**Kick-off: mini adjustable wrench for the pocket**

Cyclists, campers and camera crews keep meeting loose nuts with no tools at hand. We want a pocket adjustable wrench that they are glad to carry every day. It is a premium product, so feel and finish come before cost, but cost is still watched. Plan for 1,500 a year.

**Wrench**
- Fits hexagons from 7 to 18 mm across flats.
- Takes 10 N m on hexagons of 10 mm and up, and 4 N m on smaller ones.
- The thumb of the holding hand sets the opening. The setting must hold in the pocket and under load.
- Shows its opening in whole millimetres, as a rough gauge.
- At most 1 mm of play at the jaw tips.

**Extras**
- Stores two standard screwdriver bits (4 mm hexagon, 28 mm long) and drives either one. No loose part may come off to reach them. Whatever closes the store stays shut in the pocket, and takes a 70 N thumb push at the end of its travel, in the direction it opens.
- Breaks a tempered car side window.
- Lifts crown caps.
- Takes a lanyard of 4 mm cord, with something for the fingers to pull.

**Size and mass**
- Closed, without the cord: at most 110 x 50 x 15 mm, over everything that sticks out.
- At most 200 g.

**Environment**
- Pockets, rain, sweat and lint. No rust stains on clothes. The owner may wipe and lubricate it now and then, but needs no special tools.

Processes and suppliers are open.

## Design

Positions are x from the drive screw's axis, y from the base and z from the back face, in mm.

**What the nut does to the tool**

1. **The 10 mm nut sets the jaw force.** A nut's flat is 0.577 of its size across flats, and the torque tries to force the jaws apart at the flat's outer corner. 10 N m on a 10 mm nut gives 10000 / 5.77 = 1.73 kN. An 18 mm nut gives 0.96 kN further out, and 4 N m on a 7 mm nut gives 0.99 kN.

2. **The jaw slides along the handle.** The usual layout slides it across the head. A guide that keeps 30 mm engaged after 18 mm of travel needs 48 mm, which takes up almost the whole 50 mm width limit. Along the handle there is room. The body's top face becomes the fixed jaw, and the tool is 95 mm long closed, without the glass breaker. A push near the handle's end, about 70 mm from the nut, then takes 10000 / 70 = 143 N.

**Moving the jaw and keeping it straight**

3. **The wheel is a captive nut, and the screw is fast in the jaw.** If the screw turned instead, the shank would need a bore about 25 mm deep for travel and thread, almost up to its loaded root. Here an M4 rod sits only 6.3 mm deep in the shank's end. The 0.7 mm pitch gives a lead angle of 3.6 degrees, so with the thrust washer's friction the load cannot turn the wheel back. The price is 26 turns for 18 mm.

4. **The shank has a tail behind the wheel.** The nut pulls well to one side of the rod, and the guide's flanks must take that moment. With an 18 mm nut it is 0.96 kN x 22.5 mm = 21.6 N m. A shank that ended above the wheel would have 7 mm left in the guide, and flank forces of 3.1 kN. The tail keeps about 32 mm, for 0.68 kN. A trough in the tail clears the wheel.

5. **The thickness is a stack.** From the back: 2 mm floor, 0.06 play, 1.69 tail, 0.25 clearance and a 9 mm wheel make 13 mm. The body is 12 mm thick, so the wheel stands 1 mm proud for the thumb.

6. **The shank is a T, 13.92 mm wide.** Its second moment of area is 1786 mm4 and its area 117 mm2. With a 10 mm nut against it, 27 N m and 1.73 kN give 105 + 15 = 120 MPa. A 2.2 mm fillet eases the root. Play is 0.04 mm a side at the flanks and 0.06 mm at the faces.

7. **The wheel pushes on a hardened washer.** The washer bears on two shoulders of the window, about 15 mm2 in all: 1730 / 15 = 115 MPa. A wave washer at the other end takes out end play and adds drag, to help keep the setting in a pocket.

8. **A screw head stops the jaw at 20 mm.** An M2 screw in the tail runs in a slot in the body's back. At that point about 7 mm of thread is still in the wheel.

**Material**

9. **Titanium grade 5 for body and jaw, grade 2 for panel, wheel and bead.** It doesn't rust, and the tool comes to about 170 g. Steel would take it above 250 g. Grade 5 costs more to buy and to mill, so it goes only where grade 2's yield of 275 MPa falls short. In body and jaw I estimate local peaks of 300 MPa, 9% too much for grade 2. Grade 5 yields at about 830 MPa. The rod is stainless steel 420, so the thread doesn't run titanium on titanium. The guide does, and needs a dry PTFE lubricant.

**Extras in the space that is left**

10. **The bits lie under a panel that swings in its own plane.** A lift-off cover gets lost. A sliding lid would have to move more than the bits' 28 mm, and would need a second long guide. The panel swings 90 degrees on a shoulder screw and stays attached. Two magnets hold it shut, and a wave washer's friction holds it at any angle. Each bit lies on a magnet. Pressing its tip into a well rocks the other end up.

11. **The base carries the bit socket and the glass breaker.** The socket is 4.05 mm across flats and 6 mm deep, with a magnet below its floor. The carbide tip stands out 2.5 mm and rests on the floor of its hole.

12. **The cap notch sits near the fixed jaw's tip.** It leaves 15.9 mm of plain jaw beside the shank. An 18 mm nut needs 15.6 mm.

13. **The scale runs beside the shank.** It has 21 ticks at 1 mm, longer at every fifth, and an index line on the shank.

14. **The cord passes through a 4.2 mm eye** in a corner thinned to 5 mm. A grooved bead gives the fingers a hold.

**Making 1,500 a year**

- Body, jaw and panel: milled from plate and tumbled. Forging dies would not pay at this volume, and the guide would need milling anyway. Inside corners are round. The T-slot is open at the jaw face, so its cutter can enter. Guide, window and gripping face are cut in one set-up.
- Bit socket: drilled, then broached, with chip room below the hexagon.
- Rod: turned, threaded, quenched and tempered, blackened.
- Wheel and bead: turned, grooves milled, polished.
- Pivot screw: turned, so far from stainless steel 303 but to be changed to a stronger steel before release, with journal and both shoulders in one chucking.
- Bought: stop screw, dowel pin, washers, shim, acetal ball, magnets, bits, carbide tip, cord.

**Putting it together**

1. Press breaker, stop pin and acetal ball into the body. Bond in its magnets, minding polarity.
2. Put the washers and shim on the wheel and push the set into the window.
3. Screw the rod into the jaw with primer and threadlocker and let it cure.
4. Lubricate shank and rod, slide the jaw in and draw it down with the wheel.
5. Fit the stop screw from the back.
6. Lay in the bits and the thrust washer, then the panel with its magnet.
7. Fit the pivot's wave washer and screw, and tighten to 0.8 N m.
8. Loop the cord, thread on the bead and tie the knots.

**Check against the brief**

- 7 to 18 mm hexagons: met; the jaw opens 20 mm.
- 10 N m from 10 mm up: met by calculation, still to be tested. Shank and tail see up to about 130 MPa nominal. I estimate local peaks of 240 MPa at the root with a 10 mm nut, and 300 MPa at the flank's contact corner with 17 and 18 mm nuts. That is past grade 2's yield of 275 MPa, but well under grade 5's 830 MPa.
- 4 N m on smaller ones: met by calculation, at about 60 MPa nominal in the shank with a 7 mm nut against it.
- Thumb setting: met, though slow. Holding under load: met. The load turns the wheel at an arm of 0.7 / 2π = 0.11 mm. Even at a friction of 0.05, as on PTFE, the thread resists with 0.10 mm and the thrust washer with 0.05 x 3.3 = 0.17 mm. Holding in the pocket: to be tested.
- Reading in millimetres: met, 0 to 20 mm, without figures.
- Play of 1 mm: estimated at 0.5 mm, to be tested.
- Bits stored and driven, nothing loose: met.
- 70 N on the panel: not shown. At 70 mm from the pivot it puts 70 x 70 / 6.3 = 778 N on the stop pin, about 160 MPa in the panel's track. I estimate 220 MPa at the edge of the pivot's bore. The body bears that, but the pivot screw's 303, if annealed, can yield from about 190 MPa. The screw needs a stronger steel, and its 3 mm neck must be worked out with the tightening load, before release.
- Panel shut in the pocket: to be tested.
- Glass and crown caps: to be tested.
- 4 mm cord and finger hold: met.
- Size: met, 97.5 x 41 x 13 mm with breaker and wheel.
- Mass: met, about 170 g.
- Rust: titanium is safe. The rod, and above all the tool-steel bits, are to be tested. Bare tool steel rusts in sweat, so the bits must be plated or stainless.
- Lint in the guide: to be tested.
- Care without special tools: met. A 1.5 mm hexagon key takes out the stop screw, and the jaw then winds out for wiping.
- Cost: not costed.

**Trade-offs I accept, and points still open**

- A 10 mm nut gripped at the very tips brings the estimated peak well over 300 MPa at 10 N m, past grade 2's yield. The moment is at most 1.73 kN x 27.5 mm = 47.6 N m, 2.2 times the 18 mm nut's, and 2.2 x 300 = 660 MPa stays under grade 5's yield. Nuts still belong against the shank.
- The guide has no coating, so the owner must renew the lubricant or it may gall. How long the film lasts is open: the guide must be cycled under load, and the shank coated if it galls.
- The shank's end is narrow where it passes the wheel's shoulders. For the first 3.3 mm only 0.44 mm of wall stands beside the rod's thread. The 2.5 mm of full thread above can carry the load alone, at about 1730 / (π x 4 x 2.5 / 2) = 110 MPa in shear.
- The open panel is not for leaning on. I estimate that about 50 N on the face of its tip brings the pivot bore's edges to 275 MPa. The body's grade 5 bears that, but the softer pivot screw may start to yield, if annealed at about 50 x 190 / 275 = 35 N. This isn't settled until the stronger screw is chosen.

design.py (build123d, millimetres) builds the pieces and their assembly, and ends with product, the parts list, where each made piece names the folder of its shop programs. Its other words: bodies: what moves as one, the first standing still; joins: how the copies of a body hold; joints: a tree, each at 0 in the pose drawn; holds_by: the pair that keeps a setting, or hand, or load; flexible: thin and springy; stops: copies that meet at the end of a range; couples: gears, screws, belts and cables; order: each copy with the way it comes from, and how far; show: about six seconds of the product at work; stands: false if it is held, hung or bolted down; along: threaded on before the wire is fixed; in_place: wound, tied or threaded where it sits; yearly: how many are made in a year; spec: the ratings, loads, sizes and flows of such a product.

FILE: design.py
"""Pocket titanium adjustable wrench with caliper scale, bit store, glass breaker and lanyard."""
from math import cos, radians, sin, tan

from build123d import *


# Body, jaw and panel lie on their backs: x from the rod's axis, y from the base, z from the back face.
THICK = 12
BEVEL, RIM, POCKET_DEPTH, POCKET_R = 1.2, 0.25, 0.5, 1.1
NOSE_X, HEEL_X, LEFT_X, GRIP_HALF = -27.5, 13.5, -24, 9.5
HEAD_Y, FACE_Y, TOP_Y = 75, 85, 95
CHIN_Y, NOSE_Y, SLOPE = 79.5, 89, 30
CORNER_R, INSIDE_R = 1.5, 2.2
NICK, NICK_R = 1.6, 1.3  # where the chin meets the panel's corner; its root is round
RISE = tan(radians(SLOPE))
FIELD_H, JAW_FIELD, CHIN_FIELD = 5, (-24.7, 7, 86.7), (-14, -4.2, 78.2)  # pockets in the jaws; lower edge: from x, to x, y

# Guide: the shank's flange runs on behind the wheel as a tail, so that 30 mm stay guided at full stroke
ROD_Z, FLOOR_Z, TAIL_Z, LIP_Z, TEE_W = 8.5, 2, 6.5, 10, 14
TAIL_Y, TAIL_R, FLANGE_Y, TROUGH_D = 32, 1, 61, 9.5  # the trough clears the wheel
TEE_ENDS = {TAIL_Z: TAIL_Y - TEE_W / 2, LIP_Z: 59.5}  # roof: end of the T-slot's two steps; the upper leaves the wheel's seat
NECK_W, ROOT_R, SHANK_Y, SHANK_Z = 5, 2.2, 57.7, THICK - POCKET_DEPTH
FLANK_PLAY, FACE_PLAY = 0.04, 0.06  # a side, off the shank
FLANGE_W, SHANK_W = TEE_W - 2 * FLANK_PLAY, NECK_W - 2 * FACE_PLAY  # the flange guides, the neck runs clear
STROKE = 20
WINDOW_W, WINDOW_Y0, WINDOW_Y1, WINDOW_R = 11, 43.5, 57.5, 1.4
SLOT_W, SLOT_Y = 5.2, 29

# Drive: ISO metric M4 x 0.7. Washers are (bore, outside, thickness), wave washers have their free height as well.
ROD_D, PITCH, ROD_L, ROD_CHAMFER = 4, 0.7, 34, 0.5
ROD_IN, ROD_TAP, ROD_DRILL = 6.3, 7.5, 8.8
WHEEL_D, WHEEL_L, WHEEL_CHAMFER = 9, 12.6, 0.5
FLUTES, FLUTE_R, FLUTE_DEPTH = 16, 0.75, 0.3
SPIGOT_D, SPIGOT_L, COLLAR_L = 4.9, 1.4, 0.45  # they carry the washers below and above the wheel
WHEEL_WASHER = (5.2, 8.5, 0.5)  # takes the jaw's load
WHEEL_WAVE = (5, 8, 0.15, 0.7)  # about 5 N as fitted
WHEEL_SHIM = (5, 8, 0.5)  # carries the waves across the rod slot

# Travel stop: an ISO 4762 M2 x 3 screw, tight on the tail; its head runs in a slot of the body's back
STOP_X, STOP_Y, STOP_SLOT_W, STOP_SPARE = -4.5, 39, 4.4, 0.5
STOP_D, STOP_PITCH, STOP_L, STOP_HEAD = 2, 0.4, 3, (3.8, 2)

# Caliper, cap notch and seats for glow vials
ZERO_Y, TICK_DEPTH, INDEX_L = 60, 0.2, 3  # the shank's index is a plain line
TICKS = [(1, 1.7), (5, 2.4)]  # pitch, length
NOTCH_X, NOTCH_W, NOTCH_DEPTH = -24.5, 3.3, 2.8
VIAL_L, VIAL_W, VIAL_DEPTH = 7, 1.6, 1.5
CHIN_VIAL, SHANK_VIAL = (-19.7, 80.2), (0, 72)

# Lanyard corner
STEP_X, STEP_Y, LUG_DEPTH, LUG_R = 3.5, 26, 3.5, 3
EYE_X, EYE_Y, EYE_D = 6, 5, 4.2

# Base: glass breaker, and a socket for 4 mm hexagon bits (ISO 1173 C 4)
BREAKER_D, BREAKER_OUT, BREAKER_TIP, BREAKER_POINT = 4, 2.5, 1, 0.1
BREAKER_IN, BREAKER_LEAD, BREAKER_TIGHT, REAM_STOCK = 4.5, 0.5, 0.03, 0.2
SOCKET_X, SOCKET_AF, SOCKET_DEPTH, SOCKET_PILOT = -5.8, 4.05, 6, 7.5  # the magnet lies below the hexagon's floor

# Panel
PANEL_X, PANEL_Y, PANEL_R, PANEL_MARGIN = -9.9, 74.5, 2.5, 3
RIB_YS, RIB_RISE = (14.3, 46.2), 3.2
SHELF_Z, WASHER_T = 6, 0.2
PANEL_Z = SHELF_Z + WASHER_T
PANEL_MID = (LEFT_X + PANEL_X) / 2

# Pivot: an M3.5 x 0.35 shoulder screw, tight on the panel; the shoulder's length sets the wave washer's drag
PIVOT, PIVOT_D, PIVOT_PLAY, SHOULDER_L = (-19.5, 4.5), 5, 0.05, 4.5
PIVOT_BORE, PIVOT_SEAT, PIVOT_RIM = 7.3, 2.1, 0.6
PIVOT_THREAD, PIVOT_PITCH, PIVOT_L, PIVOT_TAP, PIVOT_DRILL = 3.5, 0.35, 3.4, 3.95, 4.5
PIVOT_HEAD, PIVOT_RELIEF, PIVOT_CHAMFER = (7, 1.6), (3, 1), 0.25  # pairs are width and length
PIVOT_KEY, KEY_PILOT = (2.05, 1.8), (2.1, 2.5)  # socket for a 2 mm hexagon key (ISO 2936)
PIVOT_WAVE = (5.1, 7, 0.25, 0.65)  # about 13 N as fitted
THRUST_WASHER = (5.1, 8.5, WASHER_T)
GLIDE, GLIDE_D, GLIDE_TIGHT = (PANEL_MID, 71.5), 3, 0.1  # a ball in the shelf carries the panel's free end

# Swing stop: ISO 8734 3 x 8 pin in a curved track of the panel
SHUT, SWING = -0.3, 90
PIN_D, PIN_L, PIN_CHAMFER, PIN_TIGHT = 3, 8, 0.2, 0.02
TRACK_R, TRACK_W, TRACK_DEPTH, TRACK_SPARE = 6.3, 3.1, 2.1, 3
PIN = (PIVOT[0], PIVOT[1] + TRACK_R)

# Bit tray and magnets (diameter, height)
BIT_AF, BIT_L, BIT_Y, BIT_Z = 4, 28, 23, 1.9
TRAY_W, TRAY_PITCH, TRAY_Y, TRAY_END, WELL_Y, WELL_Z = 5, 6, 21, 52, 39, 1
BIT_XS = (PANEL_MID - TRAY_PITCH / 2, PANEL_MID + TRAY_PITCH / 2)
BIT_MAGNET, CATCH_MAGNET, GLUE_GAP = (4, 1), (6, 3), 0.1
BIT_MAGNET_Y, CATCH = 30, (PANEL_MID, 66)
BIT_SEAT, CATCH_SEAT = 1.1, 3.2  # depths, with room for glue and the magnets' tolerance

# Lanyard
BEAD_D, BEAD_L, BAND_L, WAIST_D, BEAD_CHAMFER = 13, 15.5, 6, 10, 0.7
BEAD_BORE, CORD_SQUEEZE = 7, 0.2  # the doubled cord is snug in the bead
BEAD_GROOVES, BEAD_LEAD, BEAD_GROOVE_DEPTH = 12, 60, 0.45
BEAD_X, BEAD_DROP, BEAD_SLIDE = 7.5, 22, 3
CORD_D, KNOT_D, KNOT_END_D, KNOT_L, KNOT_LEAN, KNOTS = 4, 13.4, 10.8, 9.2, 8, 2  # each knot is three plain wraps
LANYARD_L = 58

# Outlines, anticlockwise, as (x, y, corner radius). The chin runs at 45 degrees.
HEAD = [(GRIP_HALF, 0, LUG_R), (GRIP_HALF, HEAD_Y, INSIDE_R), (HEEL_X, HEAD_Y, 0), (HEEL_X, FACE_Y, 0),
        (NOSE_X, FACE_Y, 0), (NOSE_X, CHIN_Y, CORNER_R)]
NICK_Y = CHIN_Y - (LEFT_X + NICK - NOSE_X)
BODY_BACK = [*HEAD, (LEFT_X + NICK, NICK_Y, NICK_R), (LEFT_X, NICK_Y - NICK, CORNER_R), (LEFT_X, 0, PANEL_R)]
LEDGE = [(NOSE_X + CHIN_Y - HEAD_Y, HEAD_Y, 0), (-GRIP_HALF, HEAD_Y, INSIDE_R), (-GRIP_HALF, 0, CORNER_R)]
BODY_FRONT = [*HEAD, *LEDGE]
JAW_HEAD = [(HEEL_X, FACE_Y, 0), (HEEL_X, TOP_Y, CORNER_R), (NOSE_X + (TOP_Y - NOSE_Y) / RISE, TOP_Y, CORNER_R),
            (NOSE_X, NOSE_Y, CORNER_R), (NOSE_X, FACE_Y, 0)]


def box(x0, y0, x1, y1, r):
    return [(x0, y0, r), (x1, y0, r), (x1, y1, r), (x0, y1, r)]


def pocket(*corners):
    return [(x, y, POCKET_R) for x, y in corners]


def field(x0, x1, y, left, right):
    """A pocket whose two ends rise at these angles."""
    return pocket((x0, y), (x1, y), *[(x + FIELD_H / tan(radians(a)), y + FIELD_H) for x, a in ((x1, right), (x0, left))])


def stem(width, y0, r=0):
    """The jaw's head with a stem that reaches down to y0."""
    half = width / 2
    return [*JAW_HEAD, (-half, FACE_Y, ROOT_R), (-half, y0, r), (half, y0, r), (half, FACE_Y, ROOT_R)]


def flange():
    """The jaw's head with the flange above the tail, which narrows to the neck at 45 degrees."""
    side = [(SHANK_W / 2, SHANK_Y, 0), (SHANK_W / 2, FLANGE_Y, INSIDE_R),
            (FLANGE_W / 2, FLANGE_Y + (FLANGE_W - SHANK_W) / 2, INSIDE_R), (FLANGE_W / 2, FACE_Y, ROOT_R)]
    return [*JAW_HEAD, *[(-x, y, r) for x, y, r in side[::-1]], *side]


def corner_step(y, r, past=9):
    """A step in the lanyard corner, open to the side and to the base."""
    return [(STEP_X + past, y + past * RISE, 0), (STEP_X, y, r), (STEP_X, -LUG_R, 0), (STEP_X + past, -LUG_R, 0)]


def panel_pockets():
    """One long field, parted by two ribs at 45 degrees."""
    x0, x1 = LEFT_X + PANEL_MARGIN, PANEL_X - PANEL_MARGIN
    half, top = (x1 - x0) / 2, PANEL_Y - PANEL_MARGIN
    lower = [(PANEL_MARGIN, 0), *[(y + RIB_RISE / 2, half) for y in RIB_YS]]
    upper = [*[(y - RIB_RISE / 2, half) for y in RIB_YS], (top, 0)]
    return [pocket((x0, y0 + a), (x1, y0 - a), (x1, y1 - b), (x0, y1 + b)) for (y0, a), (y1, b) in zip(lower, upper)]


JAW_POCKET = field(*JAW_FIELD, left=SLOPE, right=45)
CHIN_POCKET = field(*CHIN_FIELD, left=135, right=90)
PANEL = box(LEFT_X, 0, PANEL_X, PANEL_Y, PANEL_R)
WINDOW = box(-WINDOW_W / 2, WINDOW_Y0, WINDOW_W / 2, WINDOW_Y1, WINDOW_R)
GRIP_STEP = corner_step(STEP_Y, INSIDE_R)
LUG_STEP = corner_step(EYE_Y + (EYE_X - STEP_X) * RISE, EYE_X - STEP_X)
WELL = box(BIT_XS[0] - TRAY_W / 2, WELL_Y, BIT_XS[1] + TRAY_W / 2, TRAY_END, INSIDE_R)
STOP_Y0, STOP_Y1 = STOP_Y - STOP_HEAD[0] / 2 - STOP_SPARE, STOP_Y + STOP_HEAD[0] / 2 + STROKE
UP = (Align.CENTER, Align.CENTER, Align.MIN)
DOWN = (Align.CENTER, Align.CENTER, Align.MAX)


def sketch_at(z, *outlines):
    """A sketch of outlines with rounded corners, at height z."""
    with BuildSketch(Plane.XY.offset(z)) as sketch:
        for corners in outlines:
            with BuildLine():
                FilletPolyline([c[:2] for c in corners], radius=[c[2] for c in corners], close=True)
            make_face()
    return sketch.sketch


def cut_slot(x, y0, y1, width, z0, z1):
    """A round-ended slot along y."""
    with BuildSketch(Plane.XY.offset(z0)) as slot, Locations((x, (y0 + y1) / 2)):
        SlotOverall(y1 - y0, width, rotation=90)
    extrude(slot.sketch, z1 - z0, mode=Mode.SUBTRACT)


def engrave(x, ys, z, length):
    """Lines of a 90 degree section that run along x."""
    with BuildSketch(Plane.YZ.offset(x)) as vees, Locations(*[(y, z) for y in ys]):
        Polygon((0, -TICK_DEPTH), (TICK_DEPTH, 0), (-TICK_DEPTH, 0), align=None)
    extrude(vees.sketch, length, mode=Mode.SUBTRACT)


def rim(part, z):
    """The edges at height z, but for the gripping face's."""
    return part.edges().filter_by_position(Axis.Z, z, z).filter_by(lambda e: abs(e.center().Y - FACE_Y) > 0.01)


def square_edges(part, z):
    """The edges at height z that still meet an upright wall."""
    walls = part.faces().filter_by(lambda f: abs(f.normal_at().Z) < 0.01)
    return walls.edges().filter_by_position(Axis.Z, z, z)


def sink(part, z, *outlines):
    """Shallow pockets with chamfered rims in the face at height z."""
    extrude(sketch_at(z, *outlines), POCKET_DEPTH, both=True, mode=Mode.SUBTRACT)
    chamfer(part.edges(Select.NEW).filter_by_position(Axis.Z, z, z), RIM)


def vial_seat(part, z, at, angle):
    with BuildSketch(Plane.XY.offset(z)) as seat, Locations(at):
        SlotOverall(VIAL_L, VIAL_W, rotation=angle)
    extrude(seat.sketch, -VIAL_DEPTH, mode=Mode.SUBTRACT)
    chamfer(part.edges(Select.LAST).filter_by_position(Axis.Z, z, z), RIM)


def make_body():
    with BuildPart() as body:
        extrude(sketch_at(0, BODY_BACK), SHELF_Z)
        extrude(sketch_at(SHELF_Z, BODY_FRONT), THICK - SHELF_Z)
        chamfer(rim(body, 0) + rim(body, THICK), BEVEL)
        # Neck of the guide, wheel window and rod slot, under one chamfer with the gripping face
        extrude(sketch_at(FLOOR_Z, stem(NECK_W, WINDOW_Y0), WINDOW), THICK, mode=Mode.SUBTRACT)
        cut_slot(0, SLOT_Y, WINDOW_Y0 + SLOT_W, SLOT_W, FLOOR_Z, THICK)
        chamfer(square_edges(body, 0) + square_edges(body, THICK), RIM)
        # T-slot with its flared mouth, and the stop screw's slot
        for z, y in TEE_ENDS.items():
            cut_slot(0, y, TOP_Y, TEE_W, FLOOR_Z, z)
        extrude(sketch_at(FLOOR_Z, stem(TEE_W, HEAD_Y)), LIP_Z - FLOOR_Z, mode=Mode.SUBTRACT)
        cut_slot(STOP_X, STOP_Y0, STOP_Y1, STOP_SLOT_W, 0, FLOOR_Z)
        # Cap notch and lanyard eye
        with BuildSketch():
            with Locations((NOTCH_X, FACE_Y)):
                SlotOverall(2 * NOTCH_DEPTH, NOTCH_W, rotation=90)
            with Locations((EYE_X, EYE_Y)):
                Circle(EYE_D / 2)
        extrude(amount=THICK, mode=Mode.SUBTRACT)
        # Pocket, and steps in both faces
        sink(body, THICK, CHIN_POCKET)
        for z in (0, THICK):
            sink(body, z, GRIP_STEP)
            extrude(sketch_at(z, LUG_STEP), LUG_DEPTH, both=True, mode=Mode.SUBTRACT)
        # Vial seat and caliper ticks
        vial_seat(body, THICK, CHIN_VIAL, -45)
        for pitch, length in TICKS:
            engrave(NECK_W / 2, range(ZERO_Y, ZERO_Y + STROKE + 1, pitch), THICK, length)
        # Bit tray and magnet seats
        with BuildSketch(Plane.XY.offset(BIT_Z)), Locations(*[(x, TRAY_Y + BIT_L / 2) for x in BIT_XS]):
            SlotOverall(BIT_L, TRAY_W, rotation=90)
        extrude(amount=SHELF_Z, mode=Mode.SUBTRACT)
        extrude(sketch_at(WELL_Z, WELL), SHELF_Z, mode=Mode.SUBTRACT)
        with Locations(*[(x, BIT_MAGNET_Y, BIT_Z) for x in BIT_XS]):
            Hole((BIT_MAGNET[0] + GLUE_GAP) / 2, BIT_SEAT)
        with Locations((*CATCH, SHELF_Z)):
            Hole((CATCH_MAGNET[0] + GLUE_GAP) / 2, CATCH_SEAT)
        # Glide ball, stop pin and pivot
        with Locations((*GLIDE, PANEL_Z)):
            Hole((GLIDE_D - GLIDE_TIGHT) / 2, GLIDE_D)
        with Locations(PIN):
            Hole((PIN_D - PIN_TIGHT) / 2)
        with Locations(Location(PIVOT, (180, 0, 0))):
            CounterBoreHole(PIVOT_D / 2, PIVOT_BORE / 2, PIVOT_SEAT, SHELF_Z)
            CounterSinkHole(PIVOT_BORE / 2, PIVOT_BORE / 2 + PIVOT_RIM, PIVOT_SEAT, counter_sink_angle=90)
        # Breaker seat and bit socket, from the base
        with Locations(Location((0, 0, THICK / 2), (90, 0, 0))):
            CounterBoreHole((BREAKER_D - REAM_STOCK) / 2, (BREAKER_D - BREAKER_TIGHT) / 2, BREAKER_IN - BREAKER_LEAD, BREAKER_IN)
        with Locations(Location((SOCKET_X, 0, THICK / 2), (90, 0, 0))):
            Hole((BIT_MAGNET[0] + GLUE_GAP) / 2, SOCKET_PILOT)
        with BuildSketch(Plane.XZ), Locations((SOCKET_X, THICK / 2)):
            RegularPolygon(SOCKET_AF / 2, 6, major_radius=False, rotation=30)
        extrude(amount=-SOCKET_DEPTH, mode=Mode.SUBTRACT)
    return body.part


def make_jaw():
    with BuildPart() as jaw:
        extrude(sketch_at(0, JAW_HEAD), THICK)
        chamfer(rim(jaw, 0) + rim(jaw, THICK), BEVEL)
        chamfer(square_edges(jaw, 0) + square_edges(jaw, THICK), RIM)
        for z in (0, THICK):
            sink(jaw, z, JAW_POCKET)
        # Shank: tail, flange and neck
        back = FLOOR_Z + FACE_PLAY
        extrude(sketch_at(back, stem(FLANGE_W, TAIL_Y, TAIL_R)), TAIL_Z - FACE_PLAY - back)
        extrude(sketch_at(back, flange()), LIP_Z - FACE_PLAY - back)
        with BuildSketch(Plane.XY.offset(back)):
            add(sketch_at(0, stem(SHANK_W, SHANK_Y)))
            add(sketch_at(0, JAW_HEAD), mode=Mode.SUBTRACT)
        extrude(amount=SHANK_Z - back)
        with BuildSketch(Plane.XZ.offset(-SHANK_Y)), Locations((0, ROD_Z)):
            Circle(TROUGH_D / 2)
        extrude(amount=SHANK_Y - TAIL_Y, mode=Mode.SUBTRACT)
        # Vial seat, index line, and the threads of stop screw and rod
        vial_seat(jaw, SHANK_Z, SHANK_VIAL, 90)
        engrave(-INDEX_L / 2, [ZERO_Y], SHANK_Z, INDEX_L)
        with Locations((STOP_X, STOP_Y)):
            Hole(STOP_D / 2)
        with Locations(Location((0, SHANK_Y, ROD_Z), (90, 0, 0))):
            CounterBoreHole((ROD_D - PITCH) / 2, ROD_D / 2, ROD_TAP, ROD_DRILL)
    return jaw.part


def make_panel():
    with BuildPart() as panel:
        extrude(sketch_at(PANEL_Z, PANEL), THICK - PANEL_Z)
        chamfer(rim(panel, THICK), BEVEL)
        sink(panel, THICK, *panel_pockets())
        with BuildSketch(Plane.XY.offset(PANEL_Z)):
            with BuildLine(mode=Mode.PRIVATE):
                track = CenterArc(PIVOT, TRACK_R, 90 - SWING, SWING + TRACK_SPARE)
            SlotArc(track, TRACK_W)
        extrude(amount=TRACK_DEPTH, mode=Mode.SUBTRACT)
        with Locations(Location((*PIVOT, PANEL_Z), (180, 0, 0))):
            CounterBoreHole((PIVOT_THREAD - PIVOT_PITCH) / 2, PIVOT_THREAD / 2, PIVOT_TAP, PIVOT_DRILL)
        with Locations(Location((*CATCH, PANEL_Z), (180, 0, 0))):
            Hole((CATCH_MAGNET[0] + GLUE_GAP) / 2, CATCH_SEAT)
    return panel.part


def make_rod():
    with BuildPart() as rod:
        Cylinder(ROD_D / 2, ROD_L, align=UP)
        chamfer(rod.edges().filter_by(GeomType.CIRCLE), ROD_CHAMFER)
    return rod.part


def make_thumbwheel():
    with BuildPart() as wheel:
        Cylinder(WHEEL_D / 2, WHEEL_L, align=UP)
        chamfer(wheel.edges().filter_by(GeomType.CIRCLE), WHEEL_CHAMFER)
        with Locations((0, 0, -SPIGOT_L)):
            Cylinder(SPIGOT_D / 2, SPIGOT_L + WHEEL_L + COLLAR_L, align=UP)
        Hole(ROD_D / 2)
        with BuildSketch(), PolarLocations(WHEEL_D / 2 + FLUTE_R - FLUTE_DEPTH, FLUTES, 180 / FLUTES):
            Circle(FLUTE_R)
        extrude(amount=WHEEL_L, mode=Mode.SUBTRACT)
    return wheel.part


def bead_groove():
    """The centre line of one groove, about the middle of its band."""
    helix = Edge.make_helix(BEAD_LEAD, BAND_L, BEAD_D / 2 + FLUTE_R - BEAD_GROOVE_DEPTH, (0, 0, -BAND_L / 2))
    return helix.rotate(Axis.Z, -180 * BAND_L / BEAD_LEAD)


def make_bead():
    with BuildPart() as groove:
        path = bead_groove()
        with BuildSketch(Plane(path @ 0, z_dir=path % 0)):
            Circle(FLUTE_R)
        sweep(path=path, is_frenet=True)
    with BuildPart() as band:
        Cylinder(BEAD_D / 2, BAND_L)
        chamfer(band.edges().filter_by(GeomType.CIRCLE), BEAD_CHAMFER)
        with PolarLocations(0, BEAD_GROOVES):
            add(groove.part, mode=Mode.SUBTRACT)
    with BuildPart() as bead:
        Cylinder(WAIST_D / 2, BEAD_L - BAND_L)
        with Locations(*[(0, 0, side * (BEAD_L - BAND_L) / 2) for side in (-1, 1)]):
            add(band.part)
        Hole(BEAD_BORE / 2)
        chamfer(bead.edges(Select.LAST).filter_by(GeomType.CIRCLE), BEAD_CHAMFER)
    return bead.part


def key_socket(z, across_flats, depth):
    with BuildSketch(Plane.XY.offset(z)) as hexagon:
        RegularPolygon(across_flats / 2, 6, major_radius=False)
    extrude(hexagon.sketch, -depth, mode=Mode.SUBTRACT)


def make_pivot_screw():
    (head_d, head_h), (relief_d, relief_l) = PIVOT_HEAD, PIVOT_RELIEF
    with BuildPart() as screw:
        Cylinder(head_d / 2, head_h, align=UP)
        Cylinder((PIVOT_D - PIVOT_PLAY) / 2, SHOULDER_L, align=DOWN)
        Cylinder(relief_d / 2, SHOULDER_L + relief_l, align=DOWN)
        with Locations((0, 0, -SHOULDER_L - PIVOT_L)):
            Cylinder(PIVOT_THREAD / 2, PIVOT_L - relief_l, align=UP)
        circles = screw.edges().filter_by(GeomType.CIRCLE).sort_by(Axis.Z)
        chamfer([circles[0], circles[-1]], PIVOT_CHAMFER)
        with Locations((0, 0, head_h)):
            Hole(KEY_PILOT[0] / 2, KEY_PILOT[1])
        key_socket(head_h, *PIVOT_KEY)
    return screw.part


def make_stop_screw():
    head_d, head_h = STOP_HEAD
    with BuildPart() as screw:
        Cylinder(head_d / 2, head_h, align=UP)
        Cylinder(STOP_D / 2, STOP_L, align=DOWN)
        circles = screw.edges().filter_by(GeomType.CIRCLE).sort_by(Axis.Z)
        chamfer([circles[0], circles[-1]], STOP_PITCH / 2)
        key_socket(head_h, across_flats=1.5, depth=1)
    return screw.part

def make_washer(bore, outside, thick):
    with BuildPart() as washer:
        Cylinder(outside / 2, thick, align=UP)
        Hole(bore / 2)
    return washer.part

def make_wave_washer(bore, outside, strip, free):
    """Two waves about the middle plane, drawn at their free height."""
    turns = [radians(a) for a in range(0, 360, 15)]
    with BuildPart() as washer:
        with BuildLine() as rims:
            for r in (bore / 2, outside / 2):
                Spline([(r * cos(a), r * sin(a), ((free - strip) * sin(2 * a) - strip) / 2) for a in turns], periodic=True)
        extrude(Face.make_surface_from_curves(*rims.edges()), strip, dir=(0, 0, 1))
    return washer.part


def make_magnet(d, height):
    with BuildPart() as magnet:
        Cylinder(d / 2, height, align=UP)
    return magnet.part


def make_glide_ball():
    with BuildPart() as ball:
        Sphere(GLIDE_D / 2)
    return ball.part


def make_stop_pin():
    with BuildPart() as pin:
        Cylinder(PIN_D / 2, PIN_L, align=UP)
        chamfer(pin.edges().filter_by(GeomType.CIRCLE), PIN_CHAMFER)
    return pin.part


def make_breaker():
    r = BREAKER_D / 2
    with BuildPart() as breaker:
        with BuildSketch(Plane.XZ):
            Polygon((0, -BREAKER_IN), (r, -BREAKER_IN), (r, BREAKER_OUT - BREAKER_TIP), (BREAKER_POINT, BREAKER_OUT), (0, BREAKER_OUT), align=None)
        revolve(axis=Axis.Z)
        chamfer(breaker.edges().sort_by(Axis.Z)[0], BREAKER_LEAD + REAM_STOCK)
    return breaker.part


def make_bit(cross):
    shank, tip_r, tip_l, blade = 18, 1.5, 4, 0.5
    with BuildPart() as bit:
        with BuildSketch():
            RegularPolygon(BIT_AF / 2, 6, major_radius=False)
        extrude(amount=shank)
        Cylinder(tip_r, BIT_L, align=UP)
        if cross:
            chamfer(bit.edges().sort_by(Axis.Z)[-1], tip_r - blade)
            with Locations((0, 0, BIT_L)), GridLocations(tip_r + blade, tip_r + blade, 2, 2):
                Box(tip_r, tip_r, tip_l, align=DOWN, mode=Mode.SUBTRACT)
        else:
            with BuildSketch(Plane.YZ):
                Polygon((blade / 2, BIT_L), (tip_r, BIT_L - tip_l), (BIT_AF, BIT_L - tip_l), (BIT_AF, BIT_L), align=None)
                mirror(about=Plane.YZ)
            extrude(amount=BIT_AF, both=True, mode=Mode.SUBTRACT)
    return bit.part


def make_lanyard():
    """A doubled cord that hangs from the eye: loop, knots and tails, about the bead's axis."""
    r, eye_x, eye_z = CORD_D / 2, EYE_X - BEAD_X, LANYARD_L + EYE_Y
    lug, bend, apart = THICK / 2 - LUG_DEPTH, r + 0.2, (BEAD_BORE - CORD_D) / 2 + CORD_SQUEEZE
    bead_top = LANYARD_L - BEAD_DROP + BEAD_L / 2
    with BuildPart() as knot:
        with BuildSketch(Plane.XZ):
            with Locations((KNOT_D / 2 - r, 0), (KNOT_END_D / 2 - r, bend), (KNOT_END_D / 2 - r, -bend)):
                Circle(r)
            Rectangle(KNOT_END_D / 2 - r, 2 * bend, align=(Align.MIN, Align.CENTER))
        revolve(axis=Axis.Z)
    with BuildPart() as cord:
        with BuildLine():
            through = Line((eye_x, 0, eye_z), (eye_x, lug, eye_z))
            over = TangentArc(through @ 1, (eye_x, lug + bend, eye_z - bend), tangent=through % 1)
            hang = Line(over @ 1, (eye_x, lug + bend, LANYARD_L))
            lean = Spline(hang @ 1, (0, apart, bead_top), tangents=(hang % 1, hang % 1))
            Line(lean @ 1, (0, apart, 0))
        with BuildSketch(Plane(through @ 0, z_dir=through % 0)):
            Circle(r)
        sweep()
        mirror(about=Plane.XZ)
        with Locations(*[(0, 0, bead_top - BEAD_L - (n + 0.5) * KNOT_L) for n in range(KNOTS)]):
            add(knot.part, rotation=(0, KNOT_LEAN, 0))
    return cord.part


if __name__ == "__main__":
    upright = Location((0, THICK / 2, LANYARD_L), (90, 0, 0))
    along, from_back, from_base = (-90, 0, 0), (180, 0, 0), (90, 0, 0)
    wheel_y, head_z = WINDOW_Y1 - WHEEL_WASHER[2] - WHEEL_L, PANEL_Z - SHOULDER_L
    bit_magnet, catch_magnet = make_magnet(*BIT_MAGNET), make_magnet(*CATCH_MAGNET)
    assembly = Compound(children=[
        upright * make_body(),  # Body-1
        upright * make_jaw(),  # Jaw-1
        upright * make_panel(),  # Panel-1
        upright * Location((0, SHANK_Y + ROD_IN - ROD_L, ROD_Z), along) * make_rod(),  # Rod-1
        upright * Location((0, wheel_y, ROD_Z), along) * make_thumbwheel(),  # Thumbwheel-1
        upright * Location((0, (WINDOW_Y0 + WHEEL_SHIM[2] + wheel_y) / 2, ROD_Z), along) * make_wave_washer(*WHEEL_WAVE),  # Wheel wave washer-1
        upright * Location((0, WINDOW_Y0, ROD_Z), along) * make_washer(*WHEEL_SHIM),  # Wheel shim-1
        upright * Location((0, wheel_y + WHEEL_L, ROD_Z), along) * make_washer(*WHEEL_WASHER),  # Wheel thrust washer-1
        upright * Location((STOP_X, STOP_Y, FLOOR_Z + FACE_PLAY), from_back) * make_stop_screw(),  # Stop screw-1
        upright * Location((*PIVOT, head_z), from_back) * make_pivot_screw(),  # Pivot screw-1
        upright * Location((*PIVOT, (head_z + PIVOT_SEAT) / 2)) * make_wave_washer(*PIVOT_WAVE),  # Pivot wave washer-1
        upright * Location((*GLIDE, PANEL_Z - GLIDE_D / 2)) * make_glide_ball(),  # Glide ball-1
        upright * Location((*PIVOT, SHELF_Z)) * make_washer(*THRUST_WASHER),  # Thrust washer-1
        upright * Location((*CATCH, SHELF_Z - CATCH_SEAT)) * catch_magnet,  # Catch magnet-1
        upright * Location((*CATCH, PANEL_Z + CATCH_SEAT), from_back) * catch_magnet,  # Catch magnet-2
        *[upright * Location((x, BIT_MAGNET_Y, BIT_Z), from_back) * bit_magnet for x in BIT_XS],  # Bit magnet
        upright * Location((SOCKET_X, SOCKET_PILOT, THICK / 2), from_base) * bit_magnet,  # Bit magnet-3
        upright * Location((BIT_XS[0], BIT_Y, BIT_Z + BIT_AF / 2), along) * make_bit(cross=True),  # Cross bit-1
        upright * Location((BIT_XS[1], BIT_Y, BIT_Z + BIT_AF / 2), along) * make_bit(cross=False),  # Flat bit-1
        upright * Location((0, 0, THICK / 2), from_base) * make_breaker(),  # Glass breaker-1
        upright * Location(PIN) * make_stop_pin(),  # Stop pin-1
        Location((BEAD_X, 0, LANYARD_L - BEAD_DROP)) * make_bead(),  # Bead-1
        Location((BEAD_X, 0, 0)) * make_lanyard(),  # Lanyard-1
    ])


def stood(x, y, z):
    """Where a point of the lying tool is when it stands upright."""
    return [x, THICK / 2 - z, LANYARD_L + y]


def thread(male, d, pitch, start, end):
    return [{"male": male, "d": d, "pitch": pitch, "from": start, "to": end}]


def nut_load(across_flats):
    """The force on the jaw from the outer corner of a hexagon that sits against the shank."""
    side = across_flats * tan(radians(30))
    return {"on": "Jaw-1", "newtons": TORQUE / side, "way": [0, 0, 1], "at": stood(-FLANGE_W / 2 - 1.5 * side, FACE_Y, THICK / 2)}


TURNS = 360 * STROKE / PITCH  # degrees of the wheel for the whole stroke
TORQUE, NUTS = 10000, (10, 19)  # N mm, on hexagons of these sizes across flats
THUMB_LOAD, BLOW = 70, 2000  # on the panel at its stops, and on the breaker
TITANIUM, STRONG_TITANIUM = "titanium grade 2", "titanium grade 5"
MATT, SPRING = "matt grey titanium", "stainless spring steel 301"
product = {
    "name": "Pocket titanium adjustable wrench",
    "yearly": 1500,
    "pieces": {
        "Body": {"folder": "body", "material": STRONG_TITANIUM, "finish": MATT},
        "Jaw": {"folder": "jaw", "material": STRONG_TITANIUM, "finish": MATT,
                "threads": thread(False, ROD_D, PITCH, [0, SHANK_Y, ROD_Z], [0, SHANK_Y + ROD_TAP, ROD_Z])
                + thread(False, STOP_D, STOP_PITCH, [STOP_X, STOP_Y, FLOOR_Z], [STOP_X, STOP_Y, TAIL_Z])},
        "Panel": {"folder": "panel", "material": TITANIUM, "finish": MATT,
                  "threads": thread(False, PIVOT_THREAD, PIVOT_PITCH, [*PIVOT, PANEL_Z], [*PIVOT, PANEL_Z + PIVOT_TAP])},
        "Rod": {"folder": "rod", "material": "stainless steel 420", "finish": "blackened steel",
                "threads": thread(True, ROD_D, PITCH, [0, 0, 0], [0, 0, ROD_L])},
        "Thumbwheel": {"folder": "thumbwheel", "material": TITANIUM, "finish": "polished titanium",
                       "threads": thread(False, ROD_D, PITCH, [0, 0, -SPIGOT_L], [0, 0, WHEEL_L + COLLAR_L])},
        "Bead": {"folder": "bead", "material": TITANIUM, "finish": "polished titanium"},
        "Pivot screw": {"folder": "pivot_screw", "material": "stainless steel 303", "finish": "stainless steel",
                        "threads": thread(True, PIVOT_THREAD, PIVOT_PITCH, [0, 0, -SHOULDER_L - PIVOT_RELIEF[1]], [0, 0, -SHOULDER_L - PIVOT_L])},
        "Stop screw": {"bought": "ISO4762 M2x3", "finish": "stainless steel"},
        "Wheel thrust washer": {"bought": "hardened thrust washer 5.2 x 8.5 x 0.5", "material": "stainless steel 420", "finish": "stainless steel"},
        "Wheel wave washer": {"bought": "wave washer 5 x 8 x 0.15", "material": SPRING, "finish": "stainless steel", "flexible": True},
        "Wheel shim": {"bought": "shim washer 5 x 8 x 0.5", "material": SPRING, "finish": "stainless steel"},
        "Pivot wave washer": {"bought": "wave washer 5.1 x 7 x 0.25", "material": SPRING, "finish": "stainless steel", "flexible": True},
        "Thrust washer": {"bought": "bronze thrust washer 5.1 x 8.5 x 0.2", "material": "phosphor bronze", "finish": "bronze"},
        "Glide ball": {"bought": "acetal ball 3 mm", "material": "acetal (POM)", "finish": "white plastic"},
        "Catch magnet": {"bought": "MAGNET 6x3"},
        "Bit magnet": {"bought": "MAGNET 4x1"},
        "Cross bit": {"bought": "screwdriver bit PH0, 4 mm hexagon x 28", "material": "tool steel", "finish": "steel"},
        "Flat bit": {"bought": "screwdriver bit SL3, 4 mm hexagon x 28", "material": "tool steel", "finish": "steel"},
        "Glass breaker": {"bought": "tungsten carbide glass-breaker tip 4 mm", "material": "tungsten carbide", "finish": "steel"},
        "Stop pin": {"bought": "hardened dowel pin ISO 8734 3 x 8", "material": "stainless steel 420", "finish": "stainless steel"},
        "Lanyard": {"bought": "braided nylon cord 4 mm", "material": "fabric", "finish": "dark grey fabric"},
    },
    "bodies": {"frame": ["Body-1"], "jaw": ["Jaw-1", "Rod-1", "Stop screw-1"], "wheel": ["Thumbwheel-1"],
               "panel": ["Panel-1", "Pivot screw-1", "Catch magnet-2"], "bead": ["Bead-1"]},
    "joins": [*[[name, "Body-1", "press"] for name in ("Glass breaker-1", "Stop pin-1", "Glide ball-1")], ["Lanyard-1", "Body-1", "linked"],
              ["Rod-1", "Jaw-1", "glue"],  # screwed in with primer and threadlocker
              # Magnets are bedded in epoxy
              ["Catch magnet-1", "Body-1", "glue"], ["Catch magnet-2", "Panel-1", "glue"],
              *[[f"Bit magnet-{n}", "Body-1", "glue"] for n in (1, 2, 3)],
              ["Cross bit-1", "Bit magnet-1", "magnet"], ["Flat bit-1", "Bit magnet-2", "magnet"]],
    "joints": [
        # The wheel rides on the rod's thread, and the window holds it only endwise
        {"name": "wheel", "type": "hinge", "on": "frame", "moves": "wheel", "at": stood(0, WINDOW_Y1, ROD_Z), "axis": [0, 0, -1],
         "range": [0, TURNS], "holds_by": ["Wheel wave washer-1", "Thumbwheel-1"]},
        {"name": "jaw", "type": "slide", "on": "frame", "moves": "jaw", "at": stood(0, FACE_Y, ROD_Z), "axis": [0, 0, 1], "range": [0, STROKE]},
        # The washer's drag holds the panel open; shut, the two catch magnets hold it as well
        {"name": "panel", "type": "hinge", "on": "frame", "moves": "panel", "at": stood(*PIVOT, SHELF_Z), "axis": [0, -1, 0],
         "range": [SHUT, SWING], "holds_by": ["Pivot wave washer-1", "Pivot screw-1"]},
        # The bead is snug and also turns; the knot and the cord's spreading legs are its soft stops
        {"name": "bead", "type": "slide", "on": "frame", "moves": "bead", "at": [BEAD_X, 0, LANYARD_L - BEAD_DROP], "axis": [0, 0, 1],
         "range": [0, BEAD_SLIDE], "holds_by": ["Lanyard-1", "Bead-1"]},
    ],
    "couples": [{"follows": "jaw", "drive": "wheel", "ratio": PITCH / 360, "between": ["Rod-1", "Thumbwheel-1"]}],
    "stops": [{"joint": "jaw", "at": 0, "between": ["Jaw-1", "Body-1"]},
              {"joint": "jaw", "at": STROKE, "between": ["Stop screw-1", "Body-1"]},
              {"joint": "panel", "at": SHUT, "between": ["Panel-1", "Body-1"]},
              {"joint": "panel", "at": SWING, "between": ["Panel-1", "Stop pin-1"]}],
    "order": [
        {"put": ["Body-1"]},
        {"put": ["Glass breaker-1"], "from": [0, 0, -1], "travel": 12},
        {"put": ["Stop pin-1", "Glide ball-1"], "from": [0, -1, 0], "travel": 15},
        {"put": ["Catch magnet-1", "Bit magnet-1", "Bit magnet-2"], "from": [0, -1, 0], "travel": 15},
        {"put": ["Bit magnet-3"], "from": [0, 0, -1], "travel": 12},
        {"group": "wheel", "steps": [{"put": ["Thumbwheel-1"]}, {"put": ["Wheel wave washer-1"], "from": [0, 0, -1], "travel": 5},
                                     {"put": ["Wheel shim-1"], "from": [0, 0, -1], "travel": 5},
                                     {"put": ["Wheel thrust washer-1"], "from": [0, 0, 1], "travel": 5}]},
        {"put": ["@wheel"], "from": [0, -1, 0], "travel": 15},
        {"group": "jaw", "steps": [{"put": ["Jaw-1"]}, {"put": ["Rod-1"], "from": [0, 0, -1], "travel": 10}]},
        {"put": ["@jaw"], "from": [0, 0, 1], "travel": 60},  # shank and rod are wiped with PTFE dry lubricant, and drawn in by turning the wheel
        {"put": ["Stop screw-1"], "from": [0, 1, 0], "travel": 10},
        {"put": ["Cross bit-1", "Flat bit-1", "Thrust washer-1"], "from": [0, -1, 0], "travel": 15},
        {"group": "panel", "steps": [{"put": ["Panel-1"]}, {"put": ["Catch magnet-2"], "from": [0, 1, 0], "travel": 5}]},
        {"put": ["@panel"], "from": [0, -1, 0], "travel": 15},
        {"put": ["Pivot wave washer-1"], "from": [0, 1, 0], "travel": 10},
        {"put": ["Pivot screw-1"], "from": [0, 1, 0], "travel": 15},  # tightened on its shoulder with 0.8 N m
        {"put": ["Lanyard-1"], "in_place": "tied"},
        {"put": ["Bead-1"], "along": "Lanyard-1"},  # threaded on before the knots are tied
    ],
    "show": [{"move": {"wheel": TURNS}, "seconds": 2.2}, {"move": {"panel": SWING}, "seconds": 1},
             {"move": {"wheel": 0}, "seconds": 2}, {"move": {"panel": 0}, "seconds": 1}],
    "stands": False,
    "spec": {"size": [HEEL_X - NOSE_X, ROD_Z + WHEEL_D / 2, None], "grams": 170,  # across the head and over the wheel
             "work": [{"drive": "wheel", "by": "finger", "out": "jaw", "travel": STROKE}],
             "loads": [*map(nut_load, NUTS), {"joint": "panel", "newtons": THUMB_LOAD}, {"on": "Glass breaker-1", "newtons": BLOW, "way": [0, 0, 1]}]},
}
